Subject: Supply manifold for pairs of valves

Hello,

We build valve banks for small automation machines. We need a compact two-station manifold that carries two pneumatic directional valves side by side and feeds both from one air line. It does no switching. We expect to use 3,000 a year.

The valves are fixed. Their aluminium bodies are 22 mm wide, 40 mm front to back, and stand 24 mm apart, centre to centre. Port spacing can be out by 0.2 mm either way. The pressure port is in the middle of the top: G 1/8 to ISO 228-1, with 6 mm of usable depth and a 6 Nm torque limit. Round it is a flat face 15 mm across, countersunk at 90 degrees to 11 mm at most. The way to each valve must nowhere be tighter than the valve's own 5 mm bore.

Our brackets set each end face of the manifold 15.5 mm from the nearest valve centre, and nothing may stand out beyond it except the supply fitting. That fitting is G 1/4 with a parallel stud 7 to 9 mm long, and it seals on a flat 18 mm across. Some machines are fed from the left and some from the right, and we want one product for both.

There is 27 mm between the valve tops and the cover, which lifts off for service, and 25 mm front to back. Some banks ride on moving carriages, so please stay under 100 g without valves or supply fitting.

The air is filtered, oiled or dry, at up to 10 bar, with a 15 bar proof test. The surroundings are indoors, -10 to +60 °C, with some oil mist. Fitters must be able to square up a valve before tightening it, and later change it with an ordinary spanner without disturbing the other. The line is vented first.

The maker has general machining, sheet-metal and assembly shops, with regular suppliers of castings, extrusions, mouldings, pressings, surface finishes and standard pneumatic parts.

Regards,
Purchasing, valve banks

The designer's answer:

**What the valves and brackets settle**

Two stations 24 mm apart, with 15.5 mm beyond each, make the manifold 55 mm long. The stations are symmetric, so one product can be turned end for end to take air from either side.

A 5 mm bore is 19.6 mm², the least area allowed anywhere on the way to a valve. Air at 10 bar is 1 N/mm². Over a sealed circle 13.7 mm across it pushes valve and manifold apart with 147 N, or 221 N at proof pressure. Tightening therefore loads the joint far more than air does.

**Joining a valve without turning it**

| Option | Result at the brief's limits |
|---|---|
| Fixed nipples, valves screwed on | A valve corner sweeps a radius of √(11² + 20²) = 22.8 mm. The neighbour's side is 13 mm away, so one valve cannot be changed alone. |
| Row of G 1/4 tees and nipples | One turn moves a tee 1.337 mm. Squaring it up can shift the pitch by half a turn, 0.67 mm, against the 0.2 mm allowed. |
| Drilled bar with a hollow bolt to each valve | The bolt turns while the fitter holds the valve square. Each bolt comes out without disturbing the other. **Chosen.** |

The bolt passes down through the bar, screws into the pressure port and carries the air through its own bore. It holds the valve and feeds it.

**A 20 mm bar round an 11.8 mm gallery**

The gallery is the G 1/4 tap drill size, 11.8 mm, run right through. An 18 mm bar would leave 0.25 mm of wall round the 17.5 mm plug seat. A 25 mm bar adds (625 − 400) × 55 mm³ of aluminium, or 33 g, and takes the product to about 108 g. A 20 mm square leaves 1.25 mm at the plug seat and 1.5 mm beside the 17 mm head recesses. In brass, the 13.1 cm³ bar alone would weigh 111 g, so it is aluminium.

A gallery drilled blind from the inlet would need no plug. I drill through so that it can be brushed, flushed and looked through after the cross bores are cut, because a loose chip would go into a valve. The price is one more seal.

**Getting air past the first bolt**

A plain 9.5 mm shank would leave about 11 mm² at the sides of the gallery. A waist 8.2 mm in diameter and 11 mm long leaves 21.1 mm². Air enters the bolt through two cross holes of 2.8 mm, whose four openings total 24.6 mm², and leaves by a 5 mm blind bore. The waist lets air round to the openings wherever the bolt stops.

The cross holes sit one above the other, 4.5 mm apart. The section beside one is 33.2 − 2 × 1.6 × 2.8 = 24.2 mm². One larger through hole of the same total area would be 4 mm across and leave about 20.5 mm².

**Clamping metal to metal**

I set the torque at 5 Nm, below the port's 6 Nm. The pull is about 5 Nm / (0.2 × 9.728 mm) ≈ 2,600 N.

- Bolt: 2,600 / 24.2 = 107 N/mm² beside a cross hole. With twist I estimate 125 N/mm², about half the yield of hard-drawn brass.
- Head seat: the 13.8 mm washer face bears outside a 12.3 mm pocket, on 30.7 mm², at 85 N/mm².
- Valve seat: the ring between 13.7 and 15 mm is 29.3 mm², at 89 N/mm².

The bolt tip enters the valve by 5 mm, which leaves 1 mm of the port's depth spare. Its first 1.5 mm is chamfer.

Flat sealing washers would make the squeeze depend on torque. Instead, 1.5 mm O-rings lie in pockets 1.15 mm deep and are squeezed 23% when the metal faces meet. The upper ring is 9.5 × 1.5. The lower is 11 × 1.5, which puts its sealing line between the valve's countersink and the rim of its flat.

The cross bores are 9.9 mm so that the 9.728 mm thread passes. The bolt's shoulders are 9.5 mm, so each bolt floats 0.2 mm off centre and finds its port.

**Short ports at both ends**

The first cross bore begins 15.5 − 4.95 = 10.55 mm from the end face, so the inlet cannot have the 12.5 mm free depth of a full G 1/4 port. I allow a stud 10 mm of reach. The tap runs 13 mm deep to carry its lead past that.

At the far end, a plug with a 12 mm thread under a sunk collar would reach 14.5 mm and hit the bolt. A 6 mm plug stops at 8.5 mm. Its 17 mm collar sits in a seat 2.5 mm deep, flush with the end face.

**Materials and making, at 3,000 a year**

| Piece | Count | Material | Process | What it asks of the shape |
|---|---|---|---|---|
| Bar | 1 | Aluminium 6063-T6, anodised | Sawn from square extrusion, machined, tumbled | Stock section and drill sizes; sealing floors get a finish pass |
| Hollow bolt | 2 | Brass C360, nickel plated | Turned from hexagon bar, cross-drilled in a jig, tumbled | Head flats are the stock's own; thread ends in a relief; bore ends in a drill point |
| Head and valve O-rings | 2 + 2 | NBR | Bought | Standard sizes |
| End plug, G 1/4 × 6 | 1 | Brass, nickel plated | Bought | Flat seat in line with its thread |
| Plug O-ring, 13 × 1.5 | 1 | NBR | Bought | Groove under the plug's collar |

The yearly need is 165 m of bar plus saw cuts. That suits a stock square better than a profile or casting of our own.

**Assembly**

1. Wash the bar and check the passages for burrs.
2. Put the O-ring on the plug and screw the plug in until its collar seats.
3. Oil the head rings and press them into the recess pockets.
4. Turn each bolt down through its ring.
5. Press the valve rings into the underside.
6. Test on dummy valve blocks, cap, and pack with the fitting sheet.

**Check against the brief**

- Pitch 24 mm, ends 15.5 mm: met.
- Nothing proud of the far end: not yet shown. A 2.5 mm collar in a 2.5 mm seat is flush only at nominal size, so the seat must be deepened by both tolerances.
- Valve ports 0.2 mm off pitch: met. Two bolts take up 0.4 mm, which leaves 0.2 mm for drilling error in the bar.
- Height 27 mm, depth 25 mm: met, at 23.5 mm over the bolt heads and 20 mm.
- Mass under 100 g: met, at about 75 g (bar 35, bolts 30, plug 9).
- Passage of 19.6 mm² or more: met. The bore is the tightest place, at 19.6 mm², so the drawing must hold 5 mm or over after plating.
- Supply studs of 7 to 9 mm on an 18 mm flat: met, with 10 mm of reach and a 20 mm face.
- Feed from left or right: met by turning the bar.
- Valve squared up first and changed alone: met, with the cover off.
- Ordinary spanner: missed in part. A 14 mm one undoes the bolt, but tightening needs a torque spanner. Question to the buyer before release: may the fitters' kit include one set to 5 Nm, since nothing in the bolt stops an ordinary spanner at the port's 6 Nm?
- Port torque of 6 Nm: met, at 5 Nm on a torque spanner.
- Tight at 10 bar, sound at 15 bar, -10 to +60 °C: to be tested.
- Oiled or dry air, oil mist: met for mineral oil, which NBR withstands. The buyer must say if any other oil is used.

**Weak spots, and what stays open**

- Oiled threads pull harder for the same torque, so the waist may stretch from about 7 Nm, an estimate still to be tested. Fitters need a torque spanner, and more torque does not cure a leak.
- With the largest countersink, only 3.5 − 1.2 = 2.3 mm of full thread holds in the valve. Shear there is about 2,600 / (π × 9.15 × 2.3 / 2) = 79 N/mm². Oil raises it with the pull, so it needs a pull-out test on a real valve with oiled threads.
- A 12 mm stud would meet the first bolt unless it stands on a 2 mm seal.
- The far port takes only the short plug, because its seat is too narrow for a fitting's hexagon.
- The bolts add a pressure drop of their own, more at the second station. This is to be measured.
- Only face friction stops a valve from swivelling. For moving carriages its grip must be worked out, once the buyer gives the valve's mass and the acceleration.
- With a valve off, the supply is open to the room, and air turned back on would blow out beside the fitter at up to 10 bar. Nothing in the manifold prevents this. The fitting sheet must therefore make it a condition of use that the machine's supply line has a shut-off valve that vents it, locked shut until both valves are bolted on. This stays open until the buyer confirms that every machine has one. That valve stands upstream, since only the supply fitting may stand out beyond the manifold's end face.

design.py (build123d, millimetres) builds the pieces and their assembly, and ends with product, the parts list, where each made piece names the folder of its shop programs. Its other words: bodies: what moves as one, the first standing still; joins: how the copies of a body hold; joints: a tree, each at 0 in the pose drawn; stops: copies that meet at the end of a range; order: each copy with the way it comes from, and how far; show: about six seconds of the product at work; stands: false if it is held, hung or bolted down; mounted: what a wall, door or bench holds; comes_out: pulls right out; hosted: borne by the machine named in part_of; part_of: the larger machine; yearly: how many are made in a year; spec: the ratings, loads, sizes and flows of such a product.

FILE: design.py
from math import radians, tan

from build123d import *


# Pipe threads, ISO 228-1
G18_D, G18_PITCH = 9.728, 0.907  # G 1/8 male, into the valve's pressure port
G14_D, G14_PITCH = 13.157, 1.337  # G 1/4 port, for the supply fitting

# O-rings
RING_CORD = 1.5
HEAD_RING_BORE = 9.5
VALVE_RING_BORE = 11  # seals on the G 1/8 port's flat seat, between a countersink of 11 and its rim of 15
PLUG_RING_BORE = 13
POCKET_DEPTH = 1.15  # squeezes each O-ring by nearly a quarter

# Short pneumatic blanking plug G 1/4; its collar stops it 2 short of the cross bore
PLUG_L = 6
PLUG_COLLAR_D, PLUG_COLLAR_H = 17, 2.5
PLUG_NECK_D = 11.4
PLUG_CHAMFER = (G14_D - PLUG_NECK_D) / 2
PLUG_GROOVE_D = PLUG_RING_BORE + 2 * RING_CORD
PLUG_SOCKET_AF, PLUG_SOCKET_DEPTH = 6, 5

# Bar
STATIONS = 2
STATION_PITCH = 24
END_DISTANCE = 15.5
BAR_L = 2 * END_DISTANCE + (STATIONS - 1) * STATION_PITCH
BAR_W = 20
BAR_H = 20
BAR_EDGE_R = 0.4
RECESS_D = 17
RECESS_DEPTH = 1
PORT_MOUTH_D = 13.4
STUD_REACH = 10  # the first bolt stands behind this: pneumatic studs fit, a 12 long one only on a 2 thick seal
PORT_DEPTH = STUD_REACH + 3  # with the tap's lead
PLUG_SEAT_D = PLUG_COLLAR_D + 0.5  # sinks the collar flush
PLUG_SEAT_X = BAR_L / 2 - PLUG_COLLAR_H
PLUG_PORT_DEPTH = PLUG_L + 2  # from the seat
GALLERY_D = 11.8  # the ports' tap drill, right through
CROSS_BORE_D = 9.9  # lets the bolt's thread pass
HEAD_POCKET_D = 12.3  # grips the O-ring and closes it over the bolt's shoulder
VALVE_POCKET_D = 13.7  # grips the O-ring and backs it against the air
STATION_X = [END_DISTANCE - BAR_L / 2 + i * STATION_PITCH for i in range(STATIONS)]

# Hollow bolt; heights count from the underside of the head
HEAD_AF = 14
HEAD_H = 4.5
HEAD_TOP_D = 13.8
HEAD_CHAMFER_ANGLE = 30
HEAD_FILLET_R = 0.4
WASHER_FACE_D = 13.8
WASHER_FACE_H = 0.7  # keeps the hexagon's corners off the anodised seat
TIP_OUT = 5
TIP_D = 8
TIP_ANGLE = 30
TIP_CHAMFER_L = (G18_D - TIP_D) / 2 / tan(radians(TIP_ANGLE))
SHANK_L = BAR_H - RECESS_DEPTH + TIP_OUT
THREAD_L = TIP_OUT + 0.3  # the full thread goes on past the valve's face
SHOULDER_D = 9.5  # floats in the cross bore to find the valve's port
NECK_D = 8.3  # under the thread's root
NECK_L = 1.4
NECK_RAMP = (SHOULDER_D - NECK_D) / 2
RELIEF_Z = -SHANK_L + THREAD_L + (G18_D - NECK_D) / 2
WAIST_D = 8.2  # lets the air pass on both sides
WAIST_L = 11
WAIST_RAMP = (SHOULDER_D - WAIST_D) / 2
WAIST_Z = RECESS_DEPTH - BAR_H / 2
CROSS_HOLE_D = 2.8  # two small holes weaken the waist less than one large one
CROSS_HOLE_PITCH = 4.5
CROSS_HOLE_Z = [WAIST_Z + side * CROSS_HOLE_PITCH / 2 for side in (-1, 1)]
BORE_D = 5  # the valve's nominal bore
BORE_DEPTH = 19.5
BORE_MOUTH_D = 5.8
DRILL_POINT_ANGLE = 140
BORE_POINT_L = BORE_D / 2 / tan(radians(DRILL_POINT_ANGLE / 2))

# The shank's outline as (diameter, height), from the tip to the head
SHANK_OUTLINE = [
    (TIP_D, -SHANK_L),
    (G18_D, -SHANK_L + TIP_CHAMFER_L),  # thread
    (G18_D, -SHANK_L + THREAD_L),
    (NECK_D, RELIEF_Z),  # thread relief
    (NECK_D, RELIEF_Z + NECK_L),
    (SHOULDER_D, RELIEF_Z + NECK_L + NECK_RAMP),  # lower shoulder
    (SHOULDER_D, WAIST_Z - WAIST_L / 2 - WAIST_RAMP),
    (WAIST_D, WAIST_Z - WAIST_L / 2),  # waist
    (WAIST_D, WAIST_Z + WAIST_L / 2),
    (SHOULDER_D, WAIST_Z + WAIST_L / 2 + WAIST_RAMP),  # upper shoulder
    (SHOULDER_D, -NECK_L - NECK_RAMP),
    (NECK_D, -NECK_L),  # neck of the head seal
    (NECK_D, 0),
]

# Places in the assembly
BOLT_ANGLES = [30, -4]  # a bolt stops at any angle
AXIS_Z = TIP_OUT + BAR_H / 2
HEAD_SEAL_Z = SHANK_L - POCKET_DEPTH / 2
VALVE_SEAL_Z = TIP_OUT + POCKET_DEPTH - RING_CORD / 2  # stands proud until a valve is drawn up
BOLTS = {"first bolt": "Hollow bolt-1", "second bolt": "Hollow bolt-2"}
UNSCREWED = -round(360 * TIP_OUT / G18_PITCH)  # degrees until a bolt leaves its valve


def make_bar():
    with BuildPart() as bar:
        with BuildSketch(Plane.YZ):
            RectangleRounded(BAR_W, BAR_H, BAR_EDGE_R)
        extrude(amount=BAR_L / 2, both=True)
        # Gallery, with the G 1/4 inlet
        with Locations(Plane.YZ):
            Hole(GALLERY_D / 2)
        with Locations(Plane.ZY.offset(BAR_L / 2)):
            CounterSinkHole(G14_D / 2, PORT_MOUTH_D / 2, PORT_DEPTH, counter_sink_angle=90)
        # Seat and G 1/4 port of the plug
        with Locations(Plane.YZ.offset(BAR_L / 2)):
            Hole(PLUG_SEAT_D / 2, PLUG_COLLAR_H)
        with Locations(Plane.YZ.offset(PLUG_SEAT_X)):
            CounterSinkHole(G14_D / 2, PORT_MOUTH_D / 2, PLUG_PORT_DEPTH, counter_sink_angle=90)
        # Cross bores, with a recess for each head
        with Locations([(x, 0, BAR_H / 2) for x in STATION_X]):
            CounterBoreHole(CROSS_BORE_D / 2, RECESS_D / 2, RECESS_DEPTH)
        # O-ring pockets in the recess floors and in the underside
        with Locations([(x, 0, BAR_H / 2 - RECESS_DEPTH) for x in STATION_X]):
            Hole(HEAD_POCKET_D / 2, POCKET_DEPTH)
        with Locations([(x, 0, -BAR_H / 2) for x in STATION_X]):
            Hole(VALVE_POCKET_D / 2, POCKET_DEPTH)
    return bar.part


def make_hollow_bolt():
    with BuildPart() as bolt:
        # Hexagon head, its corners turned off to a cone
        with BuildSketch(Plane.XY.offset(WASHER_FACE_H)):
            RegularPolygon(HEAD_AF / 2, 6, major_radius=False)
        extrude(amount=HEAD_H - WASHER_FACE_H)
        with Locations((0, 0, HEAD_H / 2)):
            Cone(HEAD_TOP_D / 2 + HEAD_H / tan(radians(HEAD_CHAMFER_ANGLE)), HEAD_TOP_D / 2, HEAD_H, mode=Mode.INTERSECT)
        # Washer face
        with BuildSketch():
            Circle(WASHER_FACE_D / 2)
        extrude(amount=WASHER_FACE_H)
        # Shank, with the G 1/8 thread at its tip
        with BuildSketch(Plane.XZ):
            Polygon((0, 0), (0, -SHANK_L), *[(d / 2, z) for d, z in SHANK_OUTLINE], align=None)
        revolve(axis=Axis.Z)
        fillet(bolt.edges().filter_by(GeomType.CIRCLE).sort_by_distance((0, 0, 0))[0], HEAD_FILLET_R)
        # Blind bore from the tip
        with BuildSketch(Plane.XZ.shift_origin((0, 0, -SHANK_L))):
            Polygon((0, 0), (BORE_MOUTH_D / 2, 0), (BORE_D / 2, (BORE_MOUTH_D - BORE_D) / 2),
                    (BORE_D / 2, BORE_DEPTH), (0, BORE_DEPTH + BORE_POINT_L), align=None)
        revolve(axis=Axis.Z, mode=Mode.SUBTRACT)
        # Cross holes through the waist
        with Locations([Plane.XZ.shift_origin((0, 0, z)) for z in CROSS_HOLE_Z]):
            Hole(CROSS_HOLE_D / 2)
    return bolt.part


def make_o_ring(bore):
    with BuildPart() as ring:
        Torus((bore + RING_CORD) / 2, RING_CORD / 2)  # drawn unsqueezed
    return ring.part


def make_end_plug():
    with BuildPart() as plug:
        # Thread, neck, O-ring groove and collar, from the tip outward
        with BuildSketch(Plane.XZ):
            Polygon((0, -PLUG_L), (PLUG_NECK_D / 2, -PLUG_L), (G14_D / 2, PLUG_CHAMFER - PLUG_L), (G14_D / 2, -PLUG_CHAMFER),
                    (PLUG_NECK_D / 2, 0), (PLUG_NECK_D / 2, POCKET_DEPTH), (PLUG_GROOVE_D / 2, POCKET_DEPTH), (PLUG_GROOVE_D / 2, 0),
                    (PLUG_COLLAR_D / 2, 0), (PLUG_COLLAR_D / 2, PLUG_COLLAR_H), (0, PLUG_COLLAR_H), align=None)
        revolve(axis=Axis.Z)
        with BuildSketch(Plane.XY.offset(PLUG_COLLAR_H)):
            RegularPolygon(PLUG_SOCKET_AF / 2, 6, major_radius=False)
        extrude(amount=-PLUG_SOCKET_DEPTH, mode=Mode.SUBTRACT)
    return plug.part


if __name__ == "__main__":
    bar, bolt, plug = make_bar(), make_hollow_bolt(), make_end_plug()
    head_seal, valve_seal, plug_seal = make_o_ring(HEAD_RING_BORE), make_o_ring(VALVE_RING_BORE), make_o_ring(PLUG_RING_BORE)
    assembly = Compound(children=[
        Location((0, 0, AXIS_Z)) * bar,  # Bar-1
        *[Location((x, 0, SHANK_L), (0, 0, a)) * bolt for x, a in zip(STATION_X, BOLT_ANGLES)],  # Hollow bolt
        *[Location((x, 0, HEAD_SEAL_Z)) * head_seal for x in STATION_X],  # O-ring
        *[Location((x, 0, VALVE_SEAL_Z)) * valve_seal for x in STATION_X],  # Valve O-ring
        Location((PLUG_SEAT_X, 0, AXIS_Z), (0, 90, 0)) * plug,  # End plug-1
        Location((PLUG_SEAT_X + POCKET_DEPTH / 2, 0, AXIS_Z), (0, 90, 0)) * plug_seal,  # Plug O-ring-1
    ])

product = {
    "name": "Two-station valve supply manifold",
    "yearly": 3000,
    "pieces": {
        "Bar": {"folder": "bar", "material": "aluminium 6063-T6", "finish": "anodised aluminium",
                "threads": [{"male": False, "d": G14_D, "pitch": G14_PITCH, "from": [x, 0, 0], "to": [x + depth, 0, 0]}
                            for x, depth in ((-BAR_L / 2, PORT_DEPTH), (PLUG_SEAT_X, -PLUG_PORT_DEPTH))]},
        "Hollow bolt": {"folder": "hollow_bolt", "material": "brass C360", "finish": "nickel",
                        "threads": [{"male": True, "d": G18_D, "pitch": G18_PITCH,
                                     "from": [0, 0, -SHANK_L], "to": [0, 0, THREAD_L - SHANK_L]}]},
        **{name: {"bought": f"ORING {bore}x{RING_CORD}", "material": "rubber NBR", "finish": "black rubber"}
           for name, bore in (("O-ring", HEAD_RING_BORE), ("Valve O-ring", VALVE_RING_BORE), ("Plug O-ring", PLUG_RING_BORE))},
        "End plug": {"bought": f"pneumatic blanking plug G1/4 x {PLUG_L}, collar {PLUG_COLLAR_D} with O-ring groove, "
                               f"nickel-plated brass, hexagon socket {PLUG_SOCKET_AF}",
                     "material": "brass C360", "finish": "nickel", "grams": 9,
                     "threads": [{"male": True, "d": G14_D, "pitch": G14_PITCH, "from": [0, 0, 0], "to": [0, 0, -PLUG_L]}]},
    },
    "bodies": {"bar": ["Bar-1"], **{body: [copy] for body, copy in BOLTS.items()}},
    # Each pocket is smaller than its O-ring
    "joins": [[f"{ring}-{i + 1}", "Bar-1", "press"] for ring in ("O-ring", "Valve O-ring") for i in range(STATIONS)],
    # Each bolt screws into its valve's G 1/8 port until the head clamps the bar; thread and head friction lock it
    "joints": [{"name": body, "type": "screw", "on": "bar", "moves": body, "at": [x, 0, AXIS_Z], "axis": [0, 0, -1],
                "pitch": G18_PITCH, "range": [UNSCREWED, 0], "hosted": True, "comes_out": True}
               for body, x in zip(BOLTS, STATION_X)],
    "stops": [{"joint": body, "at": 0, "between": [copy, "Bar-1"]} for body, copy in BOLTS.items()],
    "order": [
        {"put": ["Bar-1"]},
        {"group": "plug", "steps": [{"put": ["End plug-1"]}, {"put": ["Plug O-ring-1"], "from": [-1, 0, 0], "travel": 10}]},
        {"put": ["@plug"], "from": [1, 0, 0], "travel": 15},
        {"put": ["O-ring-1", "O-ring-2"], "from": [0, 0, 1], "travel": 10},
        {"put": ["Hollow bolt-1", "Hollow bolt-2"], "from": [0, 0, 1], "travel": 30},
        {"put": ["Valve O-ring-1", "Valve O-ring-2"], "from": [0, 0, -1], "travel": 10},
    ],
    "show": [{"move": {body: UNSCREWED for body in BOLTS}, "seconds": 2}, *[{"move": {body: 0}, "seconds": 2} for body in BOLTS]],
    "stands": False,
    "mounted": ["Bar-1"],  # its underside lies on the valves' faces, clamped there by the two bolts
    "part_of": "bank of pneumatic directional valves",
    "spec": {
        "size": [BAR_L, BAR_W, SHANK_L + HEAD_H],
        "grams": 75,
        "mates": [["Bar-1", "G1/4 port", [-BAR_L / 2, 0, AXIS_Z], [-1, 0, 0]],  # a short port, for pneumatic studs
                  *[[f"Hollow bolt-{i + 1}", "G1/8 male", [x, 0, TIP_OUT], [0, 0, 1]] for i, x in enumerate(STATION_X)]],
        "inlet_stud_max": STUD_REACH,
        "loads": [{"in": "Bar-1", "bar": 10}, {"joint": "first bolt", "newton_metres": 5}, {"joint": "second bolt", "newton_metres": 5},
                  # The pull of each valve's thread at that torque
                  *[{"on": f"Hollow bolt-{i + 1}", "newtons": 2600, "way": [0, 0, -1], "at": [x, 0, TIP_OUT / 2]} for i, x in enumerate(STATION_X)]],
        "flows": [{"of": "air", "bar": 10, "in": [1 - BAR_L / 2, 0, AXIS_Z], "out": [x, 0, 1], "bore": 5} for x in STATION_X],
    },
}
